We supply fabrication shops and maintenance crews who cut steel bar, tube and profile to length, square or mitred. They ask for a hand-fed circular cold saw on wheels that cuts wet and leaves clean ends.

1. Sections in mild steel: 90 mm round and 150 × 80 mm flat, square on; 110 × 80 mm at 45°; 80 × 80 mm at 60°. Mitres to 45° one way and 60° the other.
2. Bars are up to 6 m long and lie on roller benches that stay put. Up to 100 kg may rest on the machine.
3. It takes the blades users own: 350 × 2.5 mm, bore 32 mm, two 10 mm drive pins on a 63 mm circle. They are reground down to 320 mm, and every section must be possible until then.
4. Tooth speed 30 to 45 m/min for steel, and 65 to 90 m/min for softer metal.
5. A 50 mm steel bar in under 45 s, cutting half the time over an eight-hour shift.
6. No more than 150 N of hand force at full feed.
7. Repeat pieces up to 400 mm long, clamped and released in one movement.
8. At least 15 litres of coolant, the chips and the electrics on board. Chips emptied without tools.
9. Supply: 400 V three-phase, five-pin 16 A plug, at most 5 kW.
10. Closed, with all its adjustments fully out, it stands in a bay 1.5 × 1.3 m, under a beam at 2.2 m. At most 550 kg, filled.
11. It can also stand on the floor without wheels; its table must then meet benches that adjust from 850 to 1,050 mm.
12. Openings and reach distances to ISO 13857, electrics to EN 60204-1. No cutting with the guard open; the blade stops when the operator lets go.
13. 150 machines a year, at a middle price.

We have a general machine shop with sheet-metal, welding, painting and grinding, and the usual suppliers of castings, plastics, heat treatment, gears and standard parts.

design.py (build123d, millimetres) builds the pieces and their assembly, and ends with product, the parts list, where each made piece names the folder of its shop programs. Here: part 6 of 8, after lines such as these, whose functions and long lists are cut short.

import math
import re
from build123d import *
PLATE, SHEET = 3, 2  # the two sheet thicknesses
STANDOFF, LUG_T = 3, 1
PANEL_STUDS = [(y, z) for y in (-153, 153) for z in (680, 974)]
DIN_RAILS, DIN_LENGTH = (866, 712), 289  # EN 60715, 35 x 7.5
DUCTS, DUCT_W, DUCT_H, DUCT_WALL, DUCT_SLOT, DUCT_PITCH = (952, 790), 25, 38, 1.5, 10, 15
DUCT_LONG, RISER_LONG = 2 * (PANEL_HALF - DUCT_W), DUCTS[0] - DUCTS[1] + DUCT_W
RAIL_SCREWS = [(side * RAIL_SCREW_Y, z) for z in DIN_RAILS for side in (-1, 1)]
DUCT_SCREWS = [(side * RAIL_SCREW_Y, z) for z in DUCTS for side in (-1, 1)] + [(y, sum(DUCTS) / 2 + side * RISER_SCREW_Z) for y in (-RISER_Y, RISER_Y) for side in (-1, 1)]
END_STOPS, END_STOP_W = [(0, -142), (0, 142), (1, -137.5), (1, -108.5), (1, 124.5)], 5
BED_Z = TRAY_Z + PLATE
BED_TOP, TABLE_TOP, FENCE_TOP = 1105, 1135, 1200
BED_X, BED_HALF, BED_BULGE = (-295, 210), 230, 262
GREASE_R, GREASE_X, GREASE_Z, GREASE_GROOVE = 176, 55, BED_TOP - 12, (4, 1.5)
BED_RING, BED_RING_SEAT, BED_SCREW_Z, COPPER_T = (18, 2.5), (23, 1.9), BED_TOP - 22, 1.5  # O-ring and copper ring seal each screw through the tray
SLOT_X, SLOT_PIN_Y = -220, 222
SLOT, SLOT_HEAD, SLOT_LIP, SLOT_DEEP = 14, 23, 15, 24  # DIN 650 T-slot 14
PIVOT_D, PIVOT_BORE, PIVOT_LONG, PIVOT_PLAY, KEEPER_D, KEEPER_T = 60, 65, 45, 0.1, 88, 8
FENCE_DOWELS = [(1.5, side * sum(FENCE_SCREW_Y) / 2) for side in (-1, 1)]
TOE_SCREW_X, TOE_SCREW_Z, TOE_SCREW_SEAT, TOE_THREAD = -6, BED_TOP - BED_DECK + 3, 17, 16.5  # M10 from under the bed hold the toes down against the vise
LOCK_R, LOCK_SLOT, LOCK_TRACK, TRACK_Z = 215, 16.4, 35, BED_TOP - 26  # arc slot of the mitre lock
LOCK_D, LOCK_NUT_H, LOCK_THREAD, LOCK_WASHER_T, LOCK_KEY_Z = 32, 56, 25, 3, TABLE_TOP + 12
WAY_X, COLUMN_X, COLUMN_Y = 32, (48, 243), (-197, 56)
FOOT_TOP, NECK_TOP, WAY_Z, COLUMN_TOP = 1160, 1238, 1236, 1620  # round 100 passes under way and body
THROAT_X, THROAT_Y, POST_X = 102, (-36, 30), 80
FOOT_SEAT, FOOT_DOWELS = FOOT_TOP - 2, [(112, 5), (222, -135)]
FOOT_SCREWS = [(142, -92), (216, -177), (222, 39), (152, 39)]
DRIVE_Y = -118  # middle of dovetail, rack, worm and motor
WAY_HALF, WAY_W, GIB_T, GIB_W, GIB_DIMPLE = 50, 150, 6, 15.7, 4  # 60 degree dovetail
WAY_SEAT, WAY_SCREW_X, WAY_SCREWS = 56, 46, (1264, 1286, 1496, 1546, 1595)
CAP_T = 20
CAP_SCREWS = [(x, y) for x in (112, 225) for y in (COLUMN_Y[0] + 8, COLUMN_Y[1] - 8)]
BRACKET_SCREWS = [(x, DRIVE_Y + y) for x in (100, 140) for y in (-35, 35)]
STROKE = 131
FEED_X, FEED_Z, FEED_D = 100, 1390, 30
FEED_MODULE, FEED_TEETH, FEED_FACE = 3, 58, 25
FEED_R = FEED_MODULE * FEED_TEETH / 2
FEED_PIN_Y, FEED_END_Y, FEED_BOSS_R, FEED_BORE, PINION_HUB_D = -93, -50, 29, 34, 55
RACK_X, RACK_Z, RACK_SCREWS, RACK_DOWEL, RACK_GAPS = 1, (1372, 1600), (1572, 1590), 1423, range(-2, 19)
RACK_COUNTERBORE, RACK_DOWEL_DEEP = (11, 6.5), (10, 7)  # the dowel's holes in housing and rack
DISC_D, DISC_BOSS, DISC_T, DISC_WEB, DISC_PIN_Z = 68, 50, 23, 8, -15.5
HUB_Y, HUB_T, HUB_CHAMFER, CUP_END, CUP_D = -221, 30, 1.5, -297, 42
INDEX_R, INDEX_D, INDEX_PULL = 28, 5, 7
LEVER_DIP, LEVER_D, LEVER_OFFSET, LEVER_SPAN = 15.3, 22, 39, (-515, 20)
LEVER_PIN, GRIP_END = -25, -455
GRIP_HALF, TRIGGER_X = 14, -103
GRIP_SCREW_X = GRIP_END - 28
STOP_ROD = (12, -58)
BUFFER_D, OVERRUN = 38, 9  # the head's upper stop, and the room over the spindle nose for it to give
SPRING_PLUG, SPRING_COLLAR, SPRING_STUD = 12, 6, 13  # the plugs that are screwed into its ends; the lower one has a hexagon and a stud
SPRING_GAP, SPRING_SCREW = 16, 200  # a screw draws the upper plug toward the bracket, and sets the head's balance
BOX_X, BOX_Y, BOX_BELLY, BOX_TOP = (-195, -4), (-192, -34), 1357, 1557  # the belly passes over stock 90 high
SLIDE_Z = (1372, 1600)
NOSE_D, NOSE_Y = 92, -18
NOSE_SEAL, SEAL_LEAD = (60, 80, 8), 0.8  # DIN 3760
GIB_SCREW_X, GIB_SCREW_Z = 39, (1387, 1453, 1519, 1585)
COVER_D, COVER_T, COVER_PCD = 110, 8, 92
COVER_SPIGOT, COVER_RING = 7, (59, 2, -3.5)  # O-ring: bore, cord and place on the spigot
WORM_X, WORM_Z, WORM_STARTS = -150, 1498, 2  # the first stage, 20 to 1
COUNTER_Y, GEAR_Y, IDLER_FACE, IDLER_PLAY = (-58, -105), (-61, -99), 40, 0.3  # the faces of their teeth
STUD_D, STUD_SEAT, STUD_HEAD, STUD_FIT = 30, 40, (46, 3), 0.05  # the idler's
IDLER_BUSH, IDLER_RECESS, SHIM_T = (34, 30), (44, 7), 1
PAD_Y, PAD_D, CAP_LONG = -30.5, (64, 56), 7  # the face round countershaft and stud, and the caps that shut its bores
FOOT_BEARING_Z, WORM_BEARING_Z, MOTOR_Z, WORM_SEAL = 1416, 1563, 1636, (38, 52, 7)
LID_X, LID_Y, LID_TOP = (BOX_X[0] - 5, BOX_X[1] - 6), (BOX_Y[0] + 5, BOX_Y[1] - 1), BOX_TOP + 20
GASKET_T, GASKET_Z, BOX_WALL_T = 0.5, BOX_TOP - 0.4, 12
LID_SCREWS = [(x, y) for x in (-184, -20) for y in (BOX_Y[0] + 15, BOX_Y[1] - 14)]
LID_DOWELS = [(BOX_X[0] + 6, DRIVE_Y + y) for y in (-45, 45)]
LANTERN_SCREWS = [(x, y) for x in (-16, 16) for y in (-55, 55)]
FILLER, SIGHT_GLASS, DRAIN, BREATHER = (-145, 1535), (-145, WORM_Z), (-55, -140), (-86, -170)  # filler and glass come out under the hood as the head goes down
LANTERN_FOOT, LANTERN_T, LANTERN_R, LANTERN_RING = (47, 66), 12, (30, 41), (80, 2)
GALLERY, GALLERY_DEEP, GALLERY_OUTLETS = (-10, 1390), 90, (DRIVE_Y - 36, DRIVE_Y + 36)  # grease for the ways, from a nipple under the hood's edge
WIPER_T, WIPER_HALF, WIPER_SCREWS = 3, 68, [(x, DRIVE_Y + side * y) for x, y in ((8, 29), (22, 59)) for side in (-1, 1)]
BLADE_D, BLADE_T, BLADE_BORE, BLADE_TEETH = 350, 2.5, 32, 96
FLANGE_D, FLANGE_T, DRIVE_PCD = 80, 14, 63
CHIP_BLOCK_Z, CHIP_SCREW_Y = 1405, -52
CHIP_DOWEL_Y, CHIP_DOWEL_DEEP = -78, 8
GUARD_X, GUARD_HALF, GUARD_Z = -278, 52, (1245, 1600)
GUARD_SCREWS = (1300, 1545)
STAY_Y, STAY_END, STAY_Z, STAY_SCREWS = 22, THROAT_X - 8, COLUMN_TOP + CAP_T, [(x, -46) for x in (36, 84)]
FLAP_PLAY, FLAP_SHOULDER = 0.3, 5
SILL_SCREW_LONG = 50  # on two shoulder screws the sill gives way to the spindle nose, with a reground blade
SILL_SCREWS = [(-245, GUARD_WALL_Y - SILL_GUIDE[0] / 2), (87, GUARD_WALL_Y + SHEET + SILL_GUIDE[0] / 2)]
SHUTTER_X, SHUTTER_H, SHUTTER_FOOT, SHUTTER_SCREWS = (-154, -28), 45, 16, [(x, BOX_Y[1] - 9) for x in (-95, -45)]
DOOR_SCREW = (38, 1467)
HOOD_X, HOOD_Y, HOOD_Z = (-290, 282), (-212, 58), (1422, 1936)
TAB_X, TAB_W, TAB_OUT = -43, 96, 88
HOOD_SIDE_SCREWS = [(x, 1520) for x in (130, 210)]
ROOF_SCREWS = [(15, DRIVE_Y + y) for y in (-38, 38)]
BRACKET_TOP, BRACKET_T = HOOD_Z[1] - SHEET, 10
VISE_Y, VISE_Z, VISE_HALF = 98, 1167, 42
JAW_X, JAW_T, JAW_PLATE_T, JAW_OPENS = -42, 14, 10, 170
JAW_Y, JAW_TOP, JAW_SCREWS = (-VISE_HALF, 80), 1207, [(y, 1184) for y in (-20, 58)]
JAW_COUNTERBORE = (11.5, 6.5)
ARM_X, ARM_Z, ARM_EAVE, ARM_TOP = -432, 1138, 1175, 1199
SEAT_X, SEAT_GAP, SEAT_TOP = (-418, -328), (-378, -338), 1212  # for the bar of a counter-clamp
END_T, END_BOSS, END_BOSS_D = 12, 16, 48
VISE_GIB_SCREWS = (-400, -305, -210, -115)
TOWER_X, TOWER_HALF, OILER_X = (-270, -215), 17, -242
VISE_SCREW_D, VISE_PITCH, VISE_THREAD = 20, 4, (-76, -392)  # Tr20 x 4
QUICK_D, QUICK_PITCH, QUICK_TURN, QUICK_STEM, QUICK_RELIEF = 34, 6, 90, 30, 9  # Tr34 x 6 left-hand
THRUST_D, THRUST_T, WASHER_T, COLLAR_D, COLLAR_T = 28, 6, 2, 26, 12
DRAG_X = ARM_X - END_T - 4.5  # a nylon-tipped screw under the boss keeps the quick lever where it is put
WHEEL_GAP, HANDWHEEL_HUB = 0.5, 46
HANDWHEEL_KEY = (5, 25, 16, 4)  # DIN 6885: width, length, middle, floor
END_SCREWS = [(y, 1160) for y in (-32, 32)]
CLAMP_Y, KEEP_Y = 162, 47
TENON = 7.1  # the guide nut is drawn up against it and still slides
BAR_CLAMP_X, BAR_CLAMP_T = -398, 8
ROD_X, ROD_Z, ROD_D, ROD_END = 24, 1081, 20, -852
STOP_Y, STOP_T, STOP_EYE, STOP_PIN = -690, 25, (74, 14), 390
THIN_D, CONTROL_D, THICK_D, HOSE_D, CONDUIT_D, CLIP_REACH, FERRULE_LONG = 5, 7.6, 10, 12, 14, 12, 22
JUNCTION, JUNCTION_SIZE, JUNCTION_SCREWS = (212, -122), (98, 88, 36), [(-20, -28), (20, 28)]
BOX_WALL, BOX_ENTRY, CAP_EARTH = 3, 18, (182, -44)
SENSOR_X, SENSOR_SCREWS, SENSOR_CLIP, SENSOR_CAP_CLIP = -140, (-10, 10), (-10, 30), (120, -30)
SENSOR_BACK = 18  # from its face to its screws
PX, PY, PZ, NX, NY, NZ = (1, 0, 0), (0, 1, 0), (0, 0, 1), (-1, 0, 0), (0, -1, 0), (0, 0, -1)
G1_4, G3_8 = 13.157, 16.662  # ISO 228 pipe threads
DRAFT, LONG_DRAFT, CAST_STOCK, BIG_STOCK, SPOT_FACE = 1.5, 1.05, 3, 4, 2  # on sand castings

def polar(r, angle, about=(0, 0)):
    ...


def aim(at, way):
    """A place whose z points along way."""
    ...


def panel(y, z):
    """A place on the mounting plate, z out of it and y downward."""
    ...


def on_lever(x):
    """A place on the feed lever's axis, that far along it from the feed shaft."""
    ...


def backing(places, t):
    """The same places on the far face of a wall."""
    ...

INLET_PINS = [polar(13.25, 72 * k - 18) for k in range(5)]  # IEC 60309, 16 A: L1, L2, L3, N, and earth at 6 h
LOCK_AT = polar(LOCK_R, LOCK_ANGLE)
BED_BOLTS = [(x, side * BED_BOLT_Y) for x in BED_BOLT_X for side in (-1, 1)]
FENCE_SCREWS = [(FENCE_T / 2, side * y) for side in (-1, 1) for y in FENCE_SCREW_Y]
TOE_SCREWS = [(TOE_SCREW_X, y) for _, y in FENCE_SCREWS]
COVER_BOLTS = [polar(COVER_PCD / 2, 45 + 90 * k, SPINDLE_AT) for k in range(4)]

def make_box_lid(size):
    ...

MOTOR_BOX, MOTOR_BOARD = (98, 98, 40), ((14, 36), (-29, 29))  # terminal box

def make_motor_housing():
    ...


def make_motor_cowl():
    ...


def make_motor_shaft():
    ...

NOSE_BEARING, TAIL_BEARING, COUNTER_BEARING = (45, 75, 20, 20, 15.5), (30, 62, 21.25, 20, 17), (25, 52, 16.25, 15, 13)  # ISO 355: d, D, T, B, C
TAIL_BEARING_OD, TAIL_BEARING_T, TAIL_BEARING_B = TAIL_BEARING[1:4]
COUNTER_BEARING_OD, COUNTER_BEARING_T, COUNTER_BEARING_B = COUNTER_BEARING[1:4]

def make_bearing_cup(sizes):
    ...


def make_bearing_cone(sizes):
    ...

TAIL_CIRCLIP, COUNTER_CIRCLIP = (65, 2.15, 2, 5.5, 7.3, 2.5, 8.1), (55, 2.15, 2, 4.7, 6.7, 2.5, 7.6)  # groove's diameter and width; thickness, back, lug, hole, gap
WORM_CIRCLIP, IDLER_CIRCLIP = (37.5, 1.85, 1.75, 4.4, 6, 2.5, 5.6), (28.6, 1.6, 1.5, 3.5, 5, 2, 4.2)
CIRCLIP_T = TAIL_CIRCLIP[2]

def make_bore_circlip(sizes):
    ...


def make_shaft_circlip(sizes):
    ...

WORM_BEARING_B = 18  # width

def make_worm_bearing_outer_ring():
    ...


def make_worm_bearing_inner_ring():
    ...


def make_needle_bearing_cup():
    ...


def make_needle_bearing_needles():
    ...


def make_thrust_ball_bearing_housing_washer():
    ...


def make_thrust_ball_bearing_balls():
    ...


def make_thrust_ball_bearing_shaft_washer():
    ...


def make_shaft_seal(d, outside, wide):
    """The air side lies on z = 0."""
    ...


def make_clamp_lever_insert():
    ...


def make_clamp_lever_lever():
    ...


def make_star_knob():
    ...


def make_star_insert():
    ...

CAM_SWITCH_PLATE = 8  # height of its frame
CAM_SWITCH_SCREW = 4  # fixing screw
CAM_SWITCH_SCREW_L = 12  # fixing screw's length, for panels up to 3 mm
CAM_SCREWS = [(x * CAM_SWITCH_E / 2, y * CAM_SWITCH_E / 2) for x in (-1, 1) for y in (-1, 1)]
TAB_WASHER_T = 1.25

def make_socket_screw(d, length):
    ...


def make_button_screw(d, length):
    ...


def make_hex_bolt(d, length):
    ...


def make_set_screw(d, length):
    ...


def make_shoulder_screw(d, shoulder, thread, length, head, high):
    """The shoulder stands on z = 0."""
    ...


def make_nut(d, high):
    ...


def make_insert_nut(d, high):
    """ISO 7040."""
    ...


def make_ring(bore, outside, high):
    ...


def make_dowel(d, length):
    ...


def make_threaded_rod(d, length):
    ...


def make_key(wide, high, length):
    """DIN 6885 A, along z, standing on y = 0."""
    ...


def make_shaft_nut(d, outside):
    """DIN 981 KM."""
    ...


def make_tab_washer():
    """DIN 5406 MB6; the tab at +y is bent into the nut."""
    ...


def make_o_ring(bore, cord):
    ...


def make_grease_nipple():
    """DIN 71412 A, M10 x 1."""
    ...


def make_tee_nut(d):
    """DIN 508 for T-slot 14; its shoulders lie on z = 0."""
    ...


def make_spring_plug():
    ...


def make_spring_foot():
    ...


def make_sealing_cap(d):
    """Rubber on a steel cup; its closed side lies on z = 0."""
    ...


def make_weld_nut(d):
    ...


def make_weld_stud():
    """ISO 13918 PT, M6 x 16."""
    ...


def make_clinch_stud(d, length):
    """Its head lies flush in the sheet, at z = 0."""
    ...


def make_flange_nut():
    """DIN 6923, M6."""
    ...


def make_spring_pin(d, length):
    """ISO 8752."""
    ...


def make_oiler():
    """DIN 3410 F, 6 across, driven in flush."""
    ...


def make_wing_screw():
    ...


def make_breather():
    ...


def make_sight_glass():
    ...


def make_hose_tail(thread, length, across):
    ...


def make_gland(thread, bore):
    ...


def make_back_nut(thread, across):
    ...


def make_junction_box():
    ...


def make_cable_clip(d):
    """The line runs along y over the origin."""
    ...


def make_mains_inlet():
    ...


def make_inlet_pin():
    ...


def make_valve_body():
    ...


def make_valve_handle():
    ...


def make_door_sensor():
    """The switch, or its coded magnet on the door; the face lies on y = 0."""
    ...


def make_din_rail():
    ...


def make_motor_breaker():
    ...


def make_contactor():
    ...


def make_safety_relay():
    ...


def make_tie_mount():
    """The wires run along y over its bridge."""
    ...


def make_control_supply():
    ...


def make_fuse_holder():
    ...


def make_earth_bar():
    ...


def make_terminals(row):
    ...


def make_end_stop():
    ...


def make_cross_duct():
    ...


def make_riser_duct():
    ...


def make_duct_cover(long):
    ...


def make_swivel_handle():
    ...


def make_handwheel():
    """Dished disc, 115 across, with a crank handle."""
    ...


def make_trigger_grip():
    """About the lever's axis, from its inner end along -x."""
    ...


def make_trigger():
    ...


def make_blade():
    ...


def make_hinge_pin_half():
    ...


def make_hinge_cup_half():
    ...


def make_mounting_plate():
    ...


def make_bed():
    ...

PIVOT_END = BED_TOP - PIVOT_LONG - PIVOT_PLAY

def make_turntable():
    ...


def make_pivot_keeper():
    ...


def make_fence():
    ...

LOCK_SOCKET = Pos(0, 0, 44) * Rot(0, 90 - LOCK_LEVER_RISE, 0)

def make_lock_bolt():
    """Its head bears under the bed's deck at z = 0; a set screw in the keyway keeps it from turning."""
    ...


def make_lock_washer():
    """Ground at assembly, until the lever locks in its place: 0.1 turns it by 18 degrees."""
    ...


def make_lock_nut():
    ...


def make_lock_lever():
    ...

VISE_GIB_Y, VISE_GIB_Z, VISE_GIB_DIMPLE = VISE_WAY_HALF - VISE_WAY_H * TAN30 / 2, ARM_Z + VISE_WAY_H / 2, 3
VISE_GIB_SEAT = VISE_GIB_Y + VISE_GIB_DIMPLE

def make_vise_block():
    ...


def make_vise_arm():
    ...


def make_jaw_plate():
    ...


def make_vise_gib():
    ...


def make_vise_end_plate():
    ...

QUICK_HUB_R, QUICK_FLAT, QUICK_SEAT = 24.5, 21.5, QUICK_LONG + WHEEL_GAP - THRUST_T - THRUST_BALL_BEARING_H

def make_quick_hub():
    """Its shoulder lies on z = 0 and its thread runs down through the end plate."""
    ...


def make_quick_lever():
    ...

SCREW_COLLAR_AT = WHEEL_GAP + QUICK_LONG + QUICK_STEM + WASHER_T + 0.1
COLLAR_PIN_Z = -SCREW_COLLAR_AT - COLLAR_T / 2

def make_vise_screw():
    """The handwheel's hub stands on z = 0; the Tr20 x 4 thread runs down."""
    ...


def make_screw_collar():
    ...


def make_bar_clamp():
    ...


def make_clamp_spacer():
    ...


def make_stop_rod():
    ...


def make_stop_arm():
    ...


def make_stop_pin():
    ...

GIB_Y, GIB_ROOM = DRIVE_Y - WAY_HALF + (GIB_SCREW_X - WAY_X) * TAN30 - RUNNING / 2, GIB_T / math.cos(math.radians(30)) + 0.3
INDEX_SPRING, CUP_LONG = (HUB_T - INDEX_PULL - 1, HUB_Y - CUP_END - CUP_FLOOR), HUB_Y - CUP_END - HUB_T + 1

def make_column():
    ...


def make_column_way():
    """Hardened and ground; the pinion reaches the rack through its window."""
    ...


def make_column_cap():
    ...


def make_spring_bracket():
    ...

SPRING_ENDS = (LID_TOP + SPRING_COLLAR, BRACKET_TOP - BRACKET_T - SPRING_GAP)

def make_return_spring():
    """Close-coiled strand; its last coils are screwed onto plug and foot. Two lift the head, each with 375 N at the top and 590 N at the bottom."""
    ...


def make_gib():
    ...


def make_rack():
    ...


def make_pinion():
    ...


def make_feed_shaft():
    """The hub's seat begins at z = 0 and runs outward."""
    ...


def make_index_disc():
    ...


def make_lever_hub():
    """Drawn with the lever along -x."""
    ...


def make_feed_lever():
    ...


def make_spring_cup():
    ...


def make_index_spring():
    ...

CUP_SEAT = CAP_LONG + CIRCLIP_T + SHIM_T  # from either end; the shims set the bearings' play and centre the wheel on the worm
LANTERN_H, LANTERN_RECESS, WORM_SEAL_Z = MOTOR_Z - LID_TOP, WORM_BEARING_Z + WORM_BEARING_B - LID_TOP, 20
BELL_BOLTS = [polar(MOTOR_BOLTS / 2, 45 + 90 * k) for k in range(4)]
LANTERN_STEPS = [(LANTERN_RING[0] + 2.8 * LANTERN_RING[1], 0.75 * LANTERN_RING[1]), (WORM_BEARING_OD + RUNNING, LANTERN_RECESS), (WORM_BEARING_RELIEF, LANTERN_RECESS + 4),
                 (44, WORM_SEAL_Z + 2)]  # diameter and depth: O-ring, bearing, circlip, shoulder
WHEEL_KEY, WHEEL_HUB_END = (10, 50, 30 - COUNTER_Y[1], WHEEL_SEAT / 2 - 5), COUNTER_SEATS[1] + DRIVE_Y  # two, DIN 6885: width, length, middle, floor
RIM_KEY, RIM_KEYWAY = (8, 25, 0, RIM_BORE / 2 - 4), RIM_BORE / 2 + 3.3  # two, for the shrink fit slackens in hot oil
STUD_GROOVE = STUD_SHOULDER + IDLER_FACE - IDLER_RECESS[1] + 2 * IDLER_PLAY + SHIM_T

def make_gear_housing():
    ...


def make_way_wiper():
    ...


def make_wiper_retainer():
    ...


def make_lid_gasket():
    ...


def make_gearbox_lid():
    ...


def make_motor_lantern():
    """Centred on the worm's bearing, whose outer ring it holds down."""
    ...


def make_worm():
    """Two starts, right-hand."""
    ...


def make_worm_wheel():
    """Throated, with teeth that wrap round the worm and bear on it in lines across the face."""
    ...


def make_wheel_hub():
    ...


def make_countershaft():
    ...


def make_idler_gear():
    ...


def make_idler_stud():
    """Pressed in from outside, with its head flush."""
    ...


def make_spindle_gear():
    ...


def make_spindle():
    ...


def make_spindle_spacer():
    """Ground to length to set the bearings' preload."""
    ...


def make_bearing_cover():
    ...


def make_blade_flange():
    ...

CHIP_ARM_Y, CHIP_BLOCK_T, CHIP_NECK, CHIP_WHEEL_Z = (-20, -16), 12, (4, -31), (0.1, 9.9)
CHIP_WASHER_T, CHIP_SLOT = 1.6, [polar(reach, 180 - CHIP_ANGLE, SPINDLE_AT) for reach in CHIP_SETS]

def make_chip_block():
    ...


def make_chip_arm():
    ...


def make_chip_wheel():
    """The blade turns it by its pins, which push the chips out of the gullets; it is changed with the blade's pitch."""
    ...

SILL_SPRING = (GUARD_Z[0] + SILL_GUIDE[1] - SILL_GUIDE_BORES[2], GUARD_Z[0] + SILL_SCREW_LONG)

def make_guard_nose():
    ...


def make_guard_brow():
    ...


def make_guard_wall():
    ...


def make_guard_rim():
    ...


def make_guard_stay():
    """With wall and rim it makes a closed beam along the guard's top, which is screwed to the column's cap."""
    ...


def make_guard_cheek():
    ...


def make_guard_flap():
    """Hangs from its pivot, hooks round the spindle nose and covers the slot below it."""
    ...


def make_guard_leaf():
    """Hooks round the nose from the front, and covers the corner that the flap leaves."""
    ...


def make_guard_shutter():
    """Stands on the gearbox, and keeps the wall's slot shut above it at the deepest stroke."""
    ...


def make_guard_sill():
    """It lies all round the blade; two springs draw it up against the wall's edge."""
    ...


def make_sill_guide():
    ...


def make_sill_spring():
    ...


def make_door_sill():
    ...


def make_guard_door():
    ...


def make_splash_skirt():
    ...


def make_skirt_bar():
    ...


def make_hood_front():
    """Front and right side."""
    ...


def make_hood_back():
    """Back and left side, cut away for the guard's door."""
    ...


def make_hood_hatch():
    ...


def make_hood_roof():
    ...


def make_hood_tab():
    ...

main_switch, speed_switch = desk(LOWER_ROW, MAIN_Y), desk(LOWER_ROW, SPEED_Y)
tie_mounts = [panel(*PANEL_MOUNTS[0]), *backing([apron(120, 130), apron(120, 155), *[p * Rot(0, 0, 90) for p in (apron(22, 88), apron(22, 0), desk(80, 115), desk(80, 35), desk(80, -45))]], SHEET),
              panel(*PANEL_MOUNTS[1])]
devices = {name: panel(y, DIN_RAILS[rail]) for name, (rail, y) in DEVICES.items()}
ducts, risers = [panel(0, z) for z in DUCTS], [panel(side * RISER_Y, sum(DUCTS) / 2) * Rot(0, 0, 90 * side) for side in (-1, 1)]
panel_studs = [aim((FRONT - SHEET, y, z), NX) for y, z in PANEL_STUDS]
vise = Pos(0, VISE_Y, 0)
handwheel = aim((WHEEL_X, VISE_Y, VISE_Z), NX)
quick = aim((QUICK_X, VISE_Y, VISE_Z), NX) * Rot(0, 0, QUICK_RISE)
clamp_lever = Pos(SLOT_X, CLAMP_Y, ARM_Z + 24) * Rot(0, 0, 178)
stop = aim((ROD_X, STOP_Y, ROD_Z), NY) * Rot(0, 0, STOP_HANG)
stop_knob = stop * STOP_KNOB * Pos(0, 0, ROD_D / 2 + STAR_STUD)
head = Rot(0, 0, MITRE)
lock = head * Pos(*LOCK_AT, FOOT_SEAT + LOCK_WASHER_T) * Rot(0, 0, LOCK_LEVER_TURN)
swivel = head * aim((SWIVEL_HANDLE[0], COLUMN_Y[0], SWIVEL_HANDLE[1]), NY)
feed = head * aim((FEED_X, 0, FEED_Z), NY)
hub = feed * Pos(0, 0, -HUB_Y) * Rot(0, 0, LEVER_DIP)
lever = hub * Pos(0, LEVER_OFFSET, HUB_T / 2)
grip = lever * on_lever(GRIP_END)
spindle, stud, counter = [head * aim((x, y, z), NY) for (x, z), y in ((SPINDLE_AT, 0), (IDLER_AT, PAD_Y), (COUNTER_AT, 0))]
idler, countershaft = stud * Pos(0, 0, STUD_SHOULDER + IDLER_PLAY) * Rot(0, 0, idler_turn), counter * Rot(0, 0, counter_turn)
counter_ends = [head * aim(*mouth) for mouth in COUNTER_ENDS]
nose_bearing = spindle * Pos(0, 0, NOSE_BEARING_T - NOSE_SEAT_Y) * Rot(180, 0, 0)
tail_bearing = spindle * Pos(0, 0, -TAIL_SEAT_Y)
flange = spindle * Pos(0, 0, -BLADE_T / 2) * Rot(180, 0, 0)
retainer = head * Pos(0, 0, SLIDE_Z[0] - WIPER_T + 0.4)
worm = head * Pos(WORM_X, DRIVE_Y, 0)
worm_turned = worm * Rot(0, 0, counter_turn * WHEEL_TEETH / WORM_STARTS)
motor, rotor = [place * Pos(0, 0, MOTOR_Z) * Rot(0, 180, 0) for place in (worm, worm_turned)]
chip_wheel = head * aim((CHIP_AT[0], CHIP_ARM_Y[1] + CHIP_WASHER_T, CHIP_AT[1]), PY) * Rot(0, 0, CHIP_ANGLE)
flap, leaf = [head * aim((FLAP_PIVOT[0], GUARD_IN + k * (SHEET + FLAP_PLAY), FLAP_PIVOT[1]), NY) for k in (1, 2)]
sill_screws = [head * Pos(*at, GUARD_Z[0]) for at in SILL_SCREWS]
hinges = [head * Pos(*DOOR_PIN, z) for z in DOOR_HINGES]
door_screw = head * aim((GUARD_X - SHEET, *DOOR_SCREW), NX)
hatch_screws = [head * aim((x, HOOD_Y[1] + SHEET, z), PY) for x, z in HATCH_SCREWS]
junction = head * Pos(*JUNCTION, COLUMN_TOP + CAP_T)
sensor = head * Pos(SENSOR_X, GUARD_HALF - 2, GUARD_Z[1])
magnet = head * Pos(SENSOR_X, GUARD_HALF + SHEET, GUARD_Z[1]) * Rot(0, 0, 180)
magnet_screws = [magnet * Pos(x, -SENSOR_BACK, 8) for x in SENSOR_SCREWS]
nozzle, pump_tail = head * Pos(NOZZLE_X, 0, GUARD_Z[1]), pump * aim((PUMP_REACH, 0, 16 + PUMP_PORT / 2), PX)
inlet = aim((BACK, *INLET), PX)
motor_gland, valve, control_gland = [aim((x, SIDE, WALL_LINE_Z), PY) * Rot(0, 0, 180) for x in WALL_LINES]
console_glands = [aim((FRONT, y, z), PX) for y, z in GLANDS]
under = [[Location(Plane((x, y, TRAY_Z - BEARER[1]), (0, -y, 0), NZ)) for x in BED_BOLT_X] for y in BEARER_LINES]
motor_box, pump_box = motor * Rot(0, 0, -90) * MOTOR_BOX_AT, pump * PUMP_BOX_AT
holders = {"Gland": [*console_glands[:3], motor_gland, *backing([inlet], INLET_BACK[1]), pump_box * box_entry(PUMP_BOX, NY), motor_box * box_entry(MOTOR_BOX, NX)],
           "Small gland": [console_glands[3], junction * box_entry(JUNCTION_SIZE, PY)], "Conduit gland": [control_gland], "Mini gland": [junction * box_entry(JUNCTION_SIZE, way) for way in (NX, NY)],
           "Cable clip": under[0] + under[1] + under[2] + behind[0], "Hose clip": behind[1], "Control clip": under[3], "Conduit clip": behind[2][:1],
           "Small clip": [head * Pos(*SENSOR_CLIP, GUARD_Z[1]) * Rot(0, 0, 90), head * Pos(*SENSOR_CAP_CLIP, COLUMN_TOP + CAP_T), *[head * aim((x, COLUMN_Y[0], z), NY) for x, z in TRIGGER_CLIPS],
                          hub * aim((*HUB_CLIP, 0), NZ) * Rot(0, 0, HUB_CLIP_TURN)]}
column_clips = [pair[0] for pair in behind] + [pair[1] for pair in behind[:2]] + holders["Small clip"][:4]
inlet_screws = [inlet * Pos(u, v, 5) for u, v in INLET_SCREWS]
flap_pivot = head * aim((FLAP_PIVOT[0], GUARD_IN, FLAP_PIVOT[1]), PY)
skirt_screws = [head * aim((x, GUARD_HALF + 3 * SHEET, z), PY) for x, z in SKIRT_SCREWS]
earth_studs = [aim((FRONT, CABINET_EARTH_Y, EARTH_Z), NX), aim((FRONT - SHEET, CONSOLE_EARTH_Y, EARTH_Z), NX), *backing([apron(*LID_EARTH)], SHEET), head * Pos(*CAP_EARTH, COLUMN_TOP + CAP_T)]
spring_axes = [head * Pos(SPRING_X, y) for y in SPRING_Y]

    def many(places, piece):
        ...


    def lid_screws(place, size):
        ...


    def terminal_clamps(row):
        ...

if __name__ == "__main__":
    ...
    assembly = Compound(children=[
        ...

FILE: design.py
        *many([p * Pos(x, y, CAM_SWITCH_PLATE / 2) for p in (main_switch, speed_switch) for x, y in CAM_SCREWS], make_button_screw(CAM_SWITCH_SCREW, CAM_SWITCH_SCREW_L)),  # Switch screw
        *many(panel_studs, make_weld_stud()),  # Plate stud
        *many(panel_studs, make_ring(8, 14, STANDOFF)),  # Plate spacer
        make_mounting_plate(),  # Mounting plate-1
        *many([panel(*at) for at in PANEL_STUDS], make_flange_nut()),  # Plate nut
        *many([panel(0, z) for z in DIN_RAILS], make_din_rail()),  # Mounting rail
        *many([panel(*at) * Pos(0, 0, 1) for at in RAIL_SCREWS], make_button_screw(4, 6)),  # Rail screw
        *many(ducts, make_cross_duct()),  # Cross duct
        *many(risers, make_riser_duct()),  # Riser duct
        *many([panel(*at) * Pos(0, 0, DUCT_WALL) for at in DUCT_SCREWS], make_button_screw(4, 6)),  # Duct screw
        *many(ducts, make_duct_cover(DUCT_LONG)),  # Cross duct cover
        *many(risers, make_duct_cover(RISER_LONG)),  # Riser duct cover
        devices["Motor breaker"] * make_motor_breaker(),  # Motor breaker-1
        devices["Pump breaker"] * make_motor_breaker(),  # Pump breaker-1
        *many([devices["Contactor-1"], devices["Contactor-2"], devices["Contactor-3"]], make_contactor()),  # Contactor
        devices["Safety relay"] * make_safety_relay(),  # Safety relay-1
        *many(tie_mounts, make_tie_mount()),  # Tie mount
        devices["Control supply"] * make_control_supply(),  # Control supply-1
        devices["Control fuse holder"] * make_fuse_holder(),  # Control fuse holder-1
        devices["Mains terminals"] * make_terminals("Mains"),  # Mains terminals-1
        *terminal_clamps("Mains"),  # Mains terminal clamp
        devices["Pump terminals"] * make_terminals("Pump"),  # Pump terminals-1
        *terminal_clamps("Pump"),  # Pump terminal clamp
        devices["Motor terminals"] * make_terminals("Motor"),  # Motor terminals-1
        *terminal_clamps("Motor"),  # Motor terminal clamp
        devices["Control terminals"] * make_terminals("Control"),  # Control terminals-1
        *terminal_clamps("Control"),  # Control terminal clamp
        devices["Earth terminals"] * make_terminals("Earth"),  # Earth terminals-1
        devices["Earth terminals"] * make_earth_bar(),  # Earth terminal bar-1
        *many([panel(y, DIN_RAILS[rail]) for rail, y in END_STOPS], make_end_stop()),  # Rail end stop
        *many(earth_studs, make_weld_stud()),  # Earth stud
        *many(earth_studs, make_ring(8, 14, STANDOFF)),  # Earth washer
        *many([p * Pos(0, 0, STANDOFF + LUG_T) for p in earth_studs], make_flange_nut()),  # Earth nut
        *many(holders["Gland"], make_gland(20, THICK_D)),  # Gland
        *many(holders["Small gland"], make_gland(16, CONTROL_D)),  # Small gland
        *many(holders["Mini gland"], make_gland(12, THIN_D)),  # Mini gland
        control_gland * make_gland(20, CONDUIT_D),  # Conduit gland-1
        *many(backing(console_glands[:3], SHEET) + backing([motor_gland, control_gland], PLATE), make_back_nut(20, 26)),  # Gland nut
        *many(backing(console_glands[3:], SHEET), make_back_nut(16, 22)),  # Small gland nut
        inlet * make_mains_inlet(),  # Mains inlet-1
        *many([inlet * Pos(*pin) for pin in INLET_PINS], make_inlet_pin()),  # Mains inlet pin
        *many(inlet_screws, make_socket_screw(5, 16)),  # Inlet screw
        valve * make_valve_body(),  # Coolant valve body-1
        valve * make_valve_handle(),  # Coolant valve handle-1
        valve * aim((0, 0, -PLATE), NZ) * make_back_nut(G1_4, 17),  # Valve nut-1
        make_bed(),  # Bed-1
        *many([Pos(x, y, BED_Z + BED_RING_SEAT[1] / 2) for x, y in BED_BOLTS], make_o_ring(*BED_RING)),  # Bed O-ring
        *many([Pos(x, y, BED_SCREW_Z) for x, y in BED_BOLTS], make_ring(12.2, 18, COPPER_T)),  # Bed screw ring
        *many([Pos(x, y, BED_SCREW_Z + COPPER_T) for x, y in BED_BOLTS], make_socket_screw(12, 80)),  # Bed screw
        Pos(0, 0, BED_TOP - 42) * make_ring(PIVOT_D, PIVOT_BORE, 40),  # Pivot bush-1
        *many([Pos(SLOT_X, side * SLOT_PIN_Y, BED_TOP - SLOT_DEEP - 12) for side in (-1, 1)], make_dowel(8, 30)),  # Slot pin
        aim((GREASE_X, BED_HALF - SPOT_FACE, GREASE_Z), PY) * make_grease_nipple(),  # Table nipple-1
        *many([Pos(x, y, BED_TOP - 12) for x, y in FENCE_DOWELS], make_dowel(6, 24)),  # Fence dowel
        make_fence(),  # Fence-1
        *many([Pos(x, y, FENCE_TOP - 8) for x, y in FENCE_SCREWS], make_socket_screw(8, 100)),  # Fence screw
        *many([aim((x, y, TOE_SCREW_Z), NZ) for x, y in TOE_SCREWS], make_socket_screw(10, 35)),  # Toe screw
        vise * make_vise_block(),  # Vise block-1
        Pos(SLOT_X, CLAMP_Y, BED_TOP - SLOT_LIP) * make_tee_nut(12),  # Clamp T-nut-1
        Pos(SLOT_X, CLAMP_Y, ARM_Z - 1) * make_clamp_spacer(),  # Clamp spacer-1
        clamp_lever * make_clamp_lever_insert(),  # Clamping lever stud-1
        clamp_lever * make_clamp_lever_lever(),  # Clamping lever-1
        Pos(SLOT_X, KEEP_Y, BED_TOP - TENON - 8) * make_tee_nut(8),  # Guide T-nut-1
        Pos(SLOT_X, KEEP_Y, ARM_Z - 11) * make_socket_screw(8, 45),  # Guide screw-1
        vise * make_vise_arm(),  # Vise arm-1
        vise * make_jaw_plate(),  # Jaw plate-1
        *many([aim((JAW_X - JAW_COUNTERBORE[1], VISE_Y + y, z), PX) for y, z in JAW_SCREWS], make_socket_screw(6, 16)),  # Jaw screw
        Pos(OILER_X, VISE_Y, ARM_TOP) * make_oiler(),  # Vise oiler-1
        vise * Pos(0, VISE_GIB_Y, VISE_GIB_Z) * Rot(60, 0, 0) * make_vise_gib(),  # Vise gib-1
        *many([aim((x, VISE_Y + VISE_GIB_SEAT + 20, VISE_GIB_Z), PY) for x in VISE_GIB_SCREWS], make_set_screw(6, 20)),  # Vise gib screw
        *many([aim((x, VISE_Y + VISE_HALF - SPOT_FACE, VISE_GIB_Z), PY) for x in VISE_GIB_SCREWS], make_nut(6, 5.2)),  # Vise gib nut
        vise * make_vise_end_plate(),  # Vise end plate-1
        *many([aim((ARM_X - END_T + 6, VISE_Y + y, z), NX) for y, z in END_SCREWS], make_socket_screw(8, 25)),  # End plate screw
        Pos(BAR_CLAMP_X, VISE_Y, SEAT_TOP) * make_bar_clamp(),  # Bar clamp-1
        Pos(BAR_CLAMP_X, VISE_Y, SEAT_TOP + BAR_CLAMP_T) * make_hex_bolt(10, 25),  # Bar clamp bolt-1
        quick * make_quick_hub(),  # Quick hub-1
        quick * make_quick_lever(),  # Quick lever-1
        handwheel * make_vise_screw(),  # Vise screw-1
        handwheel * Pos(0, 0, -SCREW_COLLAR_AT) * make_screw_collar(),  # Screw collar-1
        handwheel * aim((0, -COLLAR_D / 2, COLLAR_PIN_Z), PY) * make_spring_pin(5, COLLAR_D),  # Collar pin-1
        quick * Pos(0, 0, -QUICK_STEM - WASHER_T) * make_ring(VISE_SCREW_D, THRUST_D, WASHER_T),  # Thrust washer-1
        quick * Pos(0, 0, QUICK_SEAT) * make_thrust_ball_bearing_housing_washer(),  # Vise bearing seat-1
        quick * Pos(0, 0, QUICK_SEAT) * make_thrust_ball_bearing_balls(),  # Vise bearing balls-1
        quick * Pos(0, 0, QUICK_SEAT) * make_thrust_ball_bearing_shaft_washer(),  # Vise bearing washer-1
        aim((DRAG_X, VISE_Y, VISE_Z - QUICK_D / 2 - 8), NZ) * make_set_screw(6, 8),  # Drag screw-1
        handwheel * make_handwheel(),  # Handwheel-1
        handwheel * Pos(0, HANDWHEEL_KEY[3], HANDWHEEL_KEY[2]) * make_key(5, 5, 25),  # Handwheel key-1
        handwheel * Pos(0, 0, HANDWHEEL_HUB) * make_ring(6.4, 17, 3),  # Handwheel washer-1
        handwheel * Pos(0, 0, HANDWHEEL_HUB + 3) * make_socket_screw(6, 12),  # Handwheel screw-1
        aim((ROD_X, -BED_HALF, ROD_Z), NY) * make_stop_rod(),  # Stop rod-1
        aim((ROD_X, SPOT_FACE - BED_HALF, ROD_Z), NY) * make_nut(ROD_D, 10),  # Stop rod nut-1
        stop * make_stop_arm(),  # Stop arm-1
        stop * Pos(*STOP_EYE, 0) * make_stop_pin(),  # Stop pin-1
        *many([stop * Pos(*STOP_EYE, z) for z in (0, 8)], make_nut(16, 8)),  # Stop pin nut
        stop_knob * make_star_knob(),  # Star knob-1
        stop_knob * make_star_insert(),  # Star knob stud-1
        head * make_turntable(),  # Turntable-1
        Pos(0, 0, PIVOT_END) * make_pivot_keeper(),  # Pivot keeper-1
        aim((0, 0, PIVOT_END - KEEPER_T), NZ) * make_hex_bolt(12, 30),  # Keeper bolt-1
        *many([head * Pos(x, y, TABLE_TOP - 12) for x, y in FOOT_DOWELS], make_dowel(8, 24)),  # Column dowel
        head * make_column(),  # Column-1
        head * make_column_way(),  # Column way-1
        *many([head * aim((WAY_SCREW_X, DRIVE_Y, z), NX) for z in WAY_SCREWS], make_socket_screw(10, 25)),  # Way screw
        *many([head * Pos(x, y, FOOT_SEAT) for x, y in FOOT_SCREWS], make_socket_screw(12, 45)),  # Column screw
        head * Pos(*LOCK_AT, TRACK_Z) * make_lock_bolt(),  # Lock bolt-1
        head * aim((LOCK_AT[0] + 30.1, LOCK_AT[1], LOCK_KEY_Z), PX) * make_set_screw(6, 25),  # Lock bolt screw-1
        head * Pos(*LOCK_AT, FOOT_SEAT) * make_lock_washer(),  # Lock washer-1
        lock * make_lock_nut(),  # Lock nut-1
        lock * LOCK_SOCKET * make_lock_lever(),  # Lock lever-1
        swivel * make_ring(10.5, 20, 2),  # Swivel washer-1
        swivel * Pos(0, 0, 2) * make_swivel_handle(),  # Swivel handle-1
        head * make_column_cap(),  # Column cap-1
        *many([head * Pos(x, y, COLUMN_TOP + CAP_T) for x, y in CAP_SCREWS], make_socket_screw(8, 35)),  # Cap screw
        junction * make_junction_box(),  # Junction box-1
        *many([junction * Pos(x, y, BOX_WALL) for x, y in JUNCTION_SCREWS], make_socket_screw(5, 12)),  # Junction box screw
        junction * make_box_lid(JUNCTION_SIZE),  # Junction lid-1
        *many(lid_screws(junction, JUNCTION_SIZE), make_button_screw(4, 12)),  # Junction lid screw
        *many(holders["Cable clip"], make_cable_clip(THICK_D)),  # Cable clip
        *many(holders["Control clip"], make_cable_clip(CONTROL_D)),  # Control clip
        *many(holders["Conduit clip"], make_cable_clip(CONDUIT_D)),  # Conduit clip
        *many(holders["Small clip"], make_cable_clip(THIN_D)),  # Small clip
        *many(holders["Hose clip"], make_cable_clip(HOSE_D)),  # Hose clip
        *many([p * Pos(CLIP_REACH, 0, 2) for p in sum(under, [])], make_button_screw(4, 8)),  # Clip screw
        *many([p * Pos(CLIP_REACH, 0, 2) for p in column_clips], make_button_screw(4, 8)),  # Column clip screw
        holders["Small clip"][4] * Pos(CLIP_REACH, 0, 2) * make_button_screw(4, 8),  # Hub clip screw-1
        sensor * make_door_sensor(),  # Door sensor-1
        *many([sensor * Pos(x, -SENSOR_BACK, 8) for x in SENSOR_SCREWS], make_button_screw(4, 12)),  # Sensor screw
        magnet * make_door_sensor(),  # Door magnet-1
        *many(magnet_screws, make_button_screw(4, 16)),  # Magnet screw
        *many(backing(magnet_screws, 8 + SHEET), make_weld_nut(4)),  # Magnet nut
        head * make_spring_bracket(),  # Spring bracket-1
        *many([head * Pos(x, y, COLUMN_TOP + CAP_T + BRACKET_T) for x, y in BRACKET_SCREWS], make_socket_screw(10, 25)),  # Bracket screw
        *many([p * Pos(0, 0, LID_TOP) for p in spring_axes], make_spring_foot()),  # Spring foot
        *many([p * Pos(0, 0, SPRING_ENDS[0]) for p in spring_axes], make_return_spring()),  # Return spring
        *many([p * Pos(0, 0, SPRING_ENDS[1] - SPRING_PLUG) for p in spring_axes], make_spring_plug()),  # Spring plug
        *many([p * Pos(0, 0, BRACKET_TOP) for p in spring_axes], make_hex_bolt(8, SPRING_SCREW)),  # Spring screw
        *many([p * aim((0, 0, BRACKET_TOP - BRACKET_T), NZ) for p in spring_axes], make_nut(8, 4)),  # Spring lock nut
        *many([feed * Pos(0, 0, z) for z in (-FEED_END_Y, -COLUMN_Y[0] - 30)], make_ring(FEED_D, FEED_BORE, 30)),  # Feed bush
        feed * Pos(0, 0, -HUB_Y) * make_feed_shaft(),  # Feed shaft-1
        feed * Pos(0, 0, -DRIVE_Y) * make_pinion(),  # Pinion-1
        feed * aim((0, -25, -FEED_PIN_Y), PY) * make_spring_pin(8, 50),  # Pinion pin-1
        feed * Pos(0, 0, -HUB_Y) * make_index_disc(),  # Index disc-1
        feed * aim((0, -22.5, DISC_PIN_Z - HUB_Y), PY) * make_spring_pin(8, 45),  # Disc pin-1
        hub * Pos(0, 0, HUB_T - 1) * make_spring_cup(),  # Spring cup-1
        hub * Pos(0, 0, INDEX_SPRING[0]) * make_index_spring(),  # Index spring-1
        feed * Pos(0, 0, -CUP_END) * make_ring(8.4, 16, 1.6),  # Cup washer-1
        feed * Pos(0, 0, 1.6 - CUP_END) * make_socket_screw(8, 20),  # Cup screw-1
        hub * make_lever_hub(),  # Lever hub-1
        *many([hub * Pos(side * INDEX_R, 0, 1 - INDEX_PULL) for side in (-1, 1)], make_dowel(INDEX_D, 24)),  # Index pin
        lever * make_feed_lever(),  # Feed lever-1
        hub * Pos(LEVER_PIN, LEVER_OFFSET, 0) * make_spring_pin(6, 30),  # Lever pin-1
        grip * make_trigger_grip(),  # Trigger grip-1
        lever * on_lever(GRIP_SCREW_X) * aim((0, 0, -GRIP_HALF), NZ) * make_button_screw(4, 8),  # Grip screw-1
        grip * make_trigger(),  # Trigger-1
        head * make_gear_housing(),  # Gear housing-1
        head * Location(Plane((GIB_SCREW_X, GIB_Y, SLIDE_Z[1]), NZ, (*polar(1, 120), 0))) * make_gib(),  # Gib-1
        *many([head * aim((GIB_SCREW_X, GIB_Y - GIB_DIMPLE - 35, z), NY) for z in GIB_SCREW_Z], make_set_screw(8, 35)),  # Gib screw
        *many([head * aim((GIB_SCREW_X, BOX_Y[0], z), NY) for z in GIB_SCREW_Z], make_nut(8, 6.8)),  # Gib nut
        head * aim((GALLERY[0], BOX_Y[0], GALLERY[1]), NY) * make_grease_nipple(),  # Slide nipple-1
        head * Pos(0, 0, SLIDE_Z[0]) * make_way_wiper(),  # Way wiper-1
        retainer * make_wiper_retainer(),  # Wiper retainer-1
        *many([retainer * aim((x, y, -SHEET), NZ) for x, y in WIPER_SCREWS], make_button_screw(4, 12)),  # Wiper screw
        head * make_rack(),  # Rack-1
        head * aim((RACK_X - RACK_DOWEL_DEEP[0], DRIVE_Y, RACK_DOWEL), PX) * make_dowel(8, 16),  # Rack dowel-1
        *many([head * aim((FEED_X - FEED_R + FEED_MODULE - RACK_COUNTERBORE[1], DRIVE_Y, z), PX) for z in RACK_SCREWS], make_socket_screw(6, 16)),  # Rack screw
        head * Pos(*STOP_ROD, SLIDE_Z[1] + 210) * make_threaded_rod(12, 230),  # Depth rod-1
        head * Pos(*STOP_ROD, SLIDE_Z[1]) * make_nut(12, 6),  # Depth rod nut-1
        head * Pos(*STOP_ROD, SLIDE_Z[1]) * make_ring(21, BUFFER_D, COLUMN_TOP - SLIDE_Z[1]),  # Buffer-1
        *many([head * Pos(*STOP_ROD, COLUMN_TOP + CAP_T + STROKE + 10.8 * k) for k in range(2)], make_nut(12, 10.8)),  # Depth nut
        *many([head * Pos(x, y, GASKET_Z - 12) for x, y in LID_DOWELS], make_dowel(6, 24)),  # Lid dowel
        head * Pos(0, 0, GASKET_Z) * make_lid_gasket(),  # Lid gasket-1
        head * make_gearbox_lid(),  # Gearbox lid-1

        *many([head * Pos(x, y, LID_TOP - 9) for x, y in LID_SCREWS], make_socket_screw(8, 30)),  # Gearbox lid screw
        head * Pos(*BREATHER, LID_TOP) * make_breather(),  # Breather-1
        head * aim((FILLER[0], BOX_Y[0], FILLER[1]), NY) * make_set_screw(G3_8, 10),  # Oil filler-1
        head * aim((SIGHT_GLASS[0], BOX_Y[0], SIGHT_GLASS[1]), NY) * make_sight_glass(),  # Sight glass-1
        head * aim((*DRAIN, BOX_BELLY), NZ) * make_set_screw(G1_4, 10),  # Drain plug-1
        head * aim((GALLERY[0], BOX_Y[1], GALLERY[1]), PY) * make_set_screw(G1_4, 10),  # Gallery plug-1
        spindle * make_spindle(),  # Spindle-1
        spindle * Pos(0, 0, -NOSE_Y) * make_shaft_seal(*NOSE_SEAL),  # Spindle seal-1
        nose_bearing * make_bearing_cup(NOSE_BEARING),  # Nose bearing cup-1
        nose_bearing * make_bearing_cone(NOSE_BEARING),  # Nose bearing cone-1
        tail_bearing * Pos(0, 0, -CIRCLIP_T) * make_bore_circlip(TAIL_CIRCLIP),  # Tail circlip-1
        tail_bearing * make_bearing_cup(TAIL_BEARING),  # Tail bearing cup-1
        tail_bearing * make_bearing_cone(TAIL_BEARING),  # Tail bearing cone-1
        tail_bearing * Pos(0, 0, TAIL_BEARING_T) * make_tab_washer(),  # Tab washer-1
        tail_bearing * Pos(0, 0, TAIL_BEARING_T + TAB_WASHER_T) * make_shaft_nut(30, 45),  # Spindle nut-1
        spindle * Pos(0, 0, -GEAR_Y[0]) * make_spindle_gear(),  # Spindle gear-1
        spindle * Pos(0, 0, -GEAR_Y[1]) * make_spindle_spacer(),  # Spindle spacer-1
        spindle * Pos(0, 0, -BOX_Y[0]) * make_bearing_cover(),  # Bearing cover-1
        spindle * Pos(0, 0, COVER_RING[2] - BOX_Y[0]) * make_o_ring(*COVER_RING[:2]),  # Cover O-ring-1
        *many([head * aim((x, BOX_Y[0] - COVER_T + 4, z), NY) for x, z in COVER_BOLTS], make_button_screw(6, 16)),  # Cover screw
        *many([spindle * Pos(0, side * DRIVE_PCD / 2, BLADE_T / 2 - 14) for side in (-1, 1)], make_dowel(10, 24)),  # Drive pin
        spindle * make_blade(),  # Blade-1
        flange * make_blade_flange(),  # Blade flange-1
        flange * Pos(0, 0, FLANGE_T) * make_socket_screw(16, 40),  # Blade screw-1
        stud * make_idler_stud(),  # Idler stud-1
        idler * make_idler_gear(),  # Idler gear-1
        idler * Pos(0, 0, 1.5) * make_ring(STUD_D, *IDLER_BUSH),  # Idler bush-1
        stud * Pos(0, 0, STUD_GROOVE - SHIM_T) * make_ring(STUD_D, 42, SHIM_T),  # Idler shim-1
        stud * Pos(0, 0, STUD_GROOVE) * make_shaft_circlip(IDLER_CIRCLIP),  # Idler circlip-1
        countershaft * make_countershaft(),  # Countershaft-1
        *many([countershaft * Rot(0, 0, turn) * Pos(0, WHEEL_KEY[3], WHEEL_KEY[2]) for turn in (0, 180)], make_key(10, 8, 50)),  # Wheel key
        countershaft * Pos(0, 0, -DRIVE_Y) * make_wheel_hub(),  # Wheel hub-1
        *many([countershaft * Rot(0, 0, turn) * Pos(0, RIM_KEY[3], -DRIVE_Y) for turn in (0, 180)], make_key(8, 7, 25)),  # Rim key
        countershaft * Pos(0, 0, -DRIVE_Y) * make_worm_wheel(),  # Worm wheel-1
        *many([p * Pos(0, 0, CUP_SEAT) for p in counter_ends], make_bearing_cup(COUNTER_BEARING)),  # Countershaft bearing cup
        *many([p * Pos(0, 0, CUP_SEAT) for p in counter_ends], make_bearing_cone(COUNTER_BEARING)),  # Countershaft bearing cone
        *many([p * Pos(0, 0, CUP_SEAT - SHIM_T) for p in counter_ends], make_ring(42, COUNTER_BEARING_OD, SHIM_T)),  # Countershaft shim
        *many([p * Pos(0, 0, CAP_LONG) for p in counter_ends], make_bore_circlip(COUNTER_CIRCLIP)),  # Countershaft circlip
        *many(counter_ends, make_sealing_cap(COUNTER_BEARING_OD)),  # Sealing cap
        worm_turned * Pos(0, 0, WORM_Z) * make_worm(),  # Worm-1
        worm * Pos(0, 0, FOOT_BEARING_Z) * make_needle_bearing_cup(),  # Foot bearing cup-1
        worm * Pos(0, 0, FOOT_BEARING_Z) * make_needle_bearing_needles(),  # Foot bearing needles-1
        worm * Pos(0, 0, WORM_BEARING_Z) * make_worm_bearing_outer_ring(),  # Worm bearing outer-1
        worm * Pos(0, 0, WORM_BEARING_Z) * make_worm_bearing_inner_ring(),  # Worm bearing inner-1
        worm * Pos(0, 0, WORM_BEARING_Z + WORM_BEARING_B) * make_shaft_circlip(WORM_CIRCLIP),  # Worm circlip-1
        worm * aim((0, 0, LID_TOP + WORM_SEAL_Z), NZ) * make_shaft_seal(*WORM_SEAL),  # Worm seal-1
        worm * Pos(0, 0, LID_TOP) * make_motor_lantern(),  # Motor lantern-1
        worm * Pos(0, 0, LID_TOP + LANTERN_STEPS[0][1] / 2) * make_o_ring(*LANTERN_RING),  # Lantern O-ring-1
        *many([worm * Pos(x, y, LID_TOP + LANTERN_T) for x, y in LANTERN_SCREWS], make_hex_bolt(8, 25)),  # Lantern screw
        motor * Rot(0, 0, -90) * make_motor_housing(),  # Motor housing-1
        motor_box * make_box_lid(MOTOR_BOX),  # Motor box lid-1
        *many(lid_screws(motor_box, MOTOR_BOX), make_button_screw(4, 12)),  # Motor box screw
        motor * make_motor_cowl(),  # Motor cowl-1
        rotor * make_motor_shaft(),  # Motor shaft-1
        *many([motor * Pos(x, y, LANTERN_T) for x, y in BELL_BOLTS], make_hex_bolt(8, 25)),  # Motor bolt
        head * aim((BOX_X[0] + CHIP_DOWEL_DEEP, CHIP_DOWEL_Y, CHIP_BLOCK_Z), NX) * make_dowel(6, 14),  # Chip block dowel-1
        head * make_chip_block(),  # Chip wheel block-1
        head * make_chip_arm(),  # Chip wheel arm-1
        head * aim((BOX_X[0] - CHIP_BLOCK_T, CHIP_SCREW_Y, CHIP_BLOCK_Z), NX) * make_ring(8.4, 24, 2),  # Chip block washer-1
        head * aim((BOX_X[0] - CHIP_BLOCK_T - 2, CHIP_SCREW_Y, CHIP_BLOCK_Z), NX) * make_socket_screw(8, 25),  # Chip block screw-1
        chip_wheel * make_shoulder_screw(8, 10, 6, 9, 13, 5.5),  # Chip wheel axle-1
        chip_wheel * Pos(0, 0, -CHIP_WASHER_T) * make_ring(6.4, 12, CHIP_WASHER_T),  # Chip axle washer-1
        chip_wheel * aim((0, 0, CHIP_ARM_Y[0] - CHIP_ARM_Y[1] - CHIP_WASHER_T), NZ) * make_nut(6, 3),  # Chip axle nut-1
        chip_wheel * make_chip_wheel(),  # Chip wheel-1
        chip_wheel * Pos(0, 0, 1) * make_ring(8.05, 10.03, 8),  # Chip wheel bush-1
        head * make_guard_wall(),  # Guard wall-1
        head * make_guard_rim(),  # Guard rim-1
        head * make_guard_nose(),  # Guard nose-1
        head * make_guard_brow(),  # Guard brow-1
        head * make_guard_stay(),  # Guard stay-1
        *many([head * Pos(*at, STAY_Z + PLATE) for at in STAY_SCREWS], make_socket_screw(8, 12)),  # Stay screw
        head * make_guard_cheek(),  # Guard cheek-1
        *many([head * aim((THROAT_X - PLATE, 0, z), NX) for z in GUARD_SCREWS], make_button_screw(8, 16)),  # Guard screw
        nozzle * make_hose_tail(G1_4, 8, 17),  # Coolant nozzle-1
        nozzle * aim((0, 0, -PLATE), NZ) * make_back_nut(G1_4, 17),  # Nozzle nut-1
        head * make_guard_sill(),  # Guard sill-1
        *many(sill_screws, make_sill_guide()),  # Sill guide
        *many([head * Pos(*at, SILL_SPRING[0]) for at in SILL_SCREWS], make_sill_spring()),  # Sill spring
        *many(sill_screws, make_shoulder_screw(8, SILL_SCREW_LONG, 6, 11, 13, 5.5)),  # Sill screw
        *many(backing(sill_screws, SHEET), make_insert_nut(6, 5.2)),  # Sill nut
        head * make_guard_shutter(),  # Guard shutter-1
        *many([head * Pos(*at, LID_TOP + SHEET) for at in SHUTTER_SCREWS], make_button_screw(5, 10)),  # Shutter screw
        flap * make_guard_flap(),  # Guard flap-1
        leaf * make_guard_leaf(),  # Guard leaf-1
        flap_pivot * Pos(0, 0, -SHEET) * make_clinch_stud(5, 16),  # Flap pivot-1
        flap_pivot * make_ring(5.3, 8, FLAP_SHOULDER),  # Flap sleeve-1
        flap_pivot * Pos(0, 0, FLAP_SHOULDER) * make_ring(5.3, 15, 1.2),  # Flap washer-1
        flap_pivot * Pos(0, 0, FLAP_SHOULDER + 1.2) * make_insert_nut(5, 4.7),  # Flap nut-1
        head * make_guard_door(),  # Guard door-1
        head * make_door_sill(),  # Door sill-1
        head * Pos(0, GUARD_HALF + SHEET, 0) * make_splash_skirt(),  # Splash skirt-1
        head * Pos(0, GUARD_HALF + 2 * SHEET, 0) * make_skirt_bar(),  # Skirt bar-1
        *many(skirt_screws, make_button_screw(4, 10)),  # Skirt screw
        *many(backing(skirt_screws, 3 * SHEET), make_weld_nut(4)),  # Skirt nut
        *many(hinges, make_hinge_pin_half()),  # Hinge pin half
        *many(hinges, make_hinge_cup_half()),  # Hinge cup half
        head * aim((GUARD_X + SHEET, *DOOR_SCREW), PX) * make_weld_nut(6),  # Door nut-1
        door_screw * Rot(0, 0, 75) * make_wing_screw(),  # Door screw-1
        head * make_hood_front(),  # Hood front-1
        head * make_hood_back(),  # Hood back-1
        head * make_hood_hatch(),  # Hood hatch-1
        *many(hatch_screws, make_button_screw(5, 10)),  # Hatch screw
        *many(backing(hatch_screws, 2 * SHEET), make_weld_nut(5)),  # Hatch nut
        head * make_hood_roof(),  # Hood roof-1
        head * Pos(TAB_X, HOOD_Y[0], HOOD_Z[1]) * make_hood_tab(),  # Hood tab-1
        *many([head * aim((x, HOOD_Y[1], z), PY) for x, z in HOOD_SIDE_SCREWS] + [head * Pos(x, y, HOOD_Z[1]) for x, y in ROOF_SCREWS], make_button_screw(8, 16)),  # Hood screw
    ])

    def copies(listed):
        """The copies in a list such as "Bed, Bed screw x4, Contactor-2, Hood screw-3..4"."""
        names = []
        for item in listed.split(", "):
            name, first, last = re.fullmatch(r"(.+?)(?:-(\d+))?(?:(?: x|\.\.)(\d+))?", item).groups()
            names += [f"{name}-{k}" for k in range(int(first or 1), int(last or first or 1) + 1)]
        return names

    def made(names, material, finish, **more):
        return {name: {"folder": name.lower().replace(" ", "_"), "material": material, "finish": finish, **more} for name in names.split(", ")}

    def standard(names, bought, finish="zinc steel"):
        return {name: {"bought": bought, "finish": finish} for name in names.split(", ")}
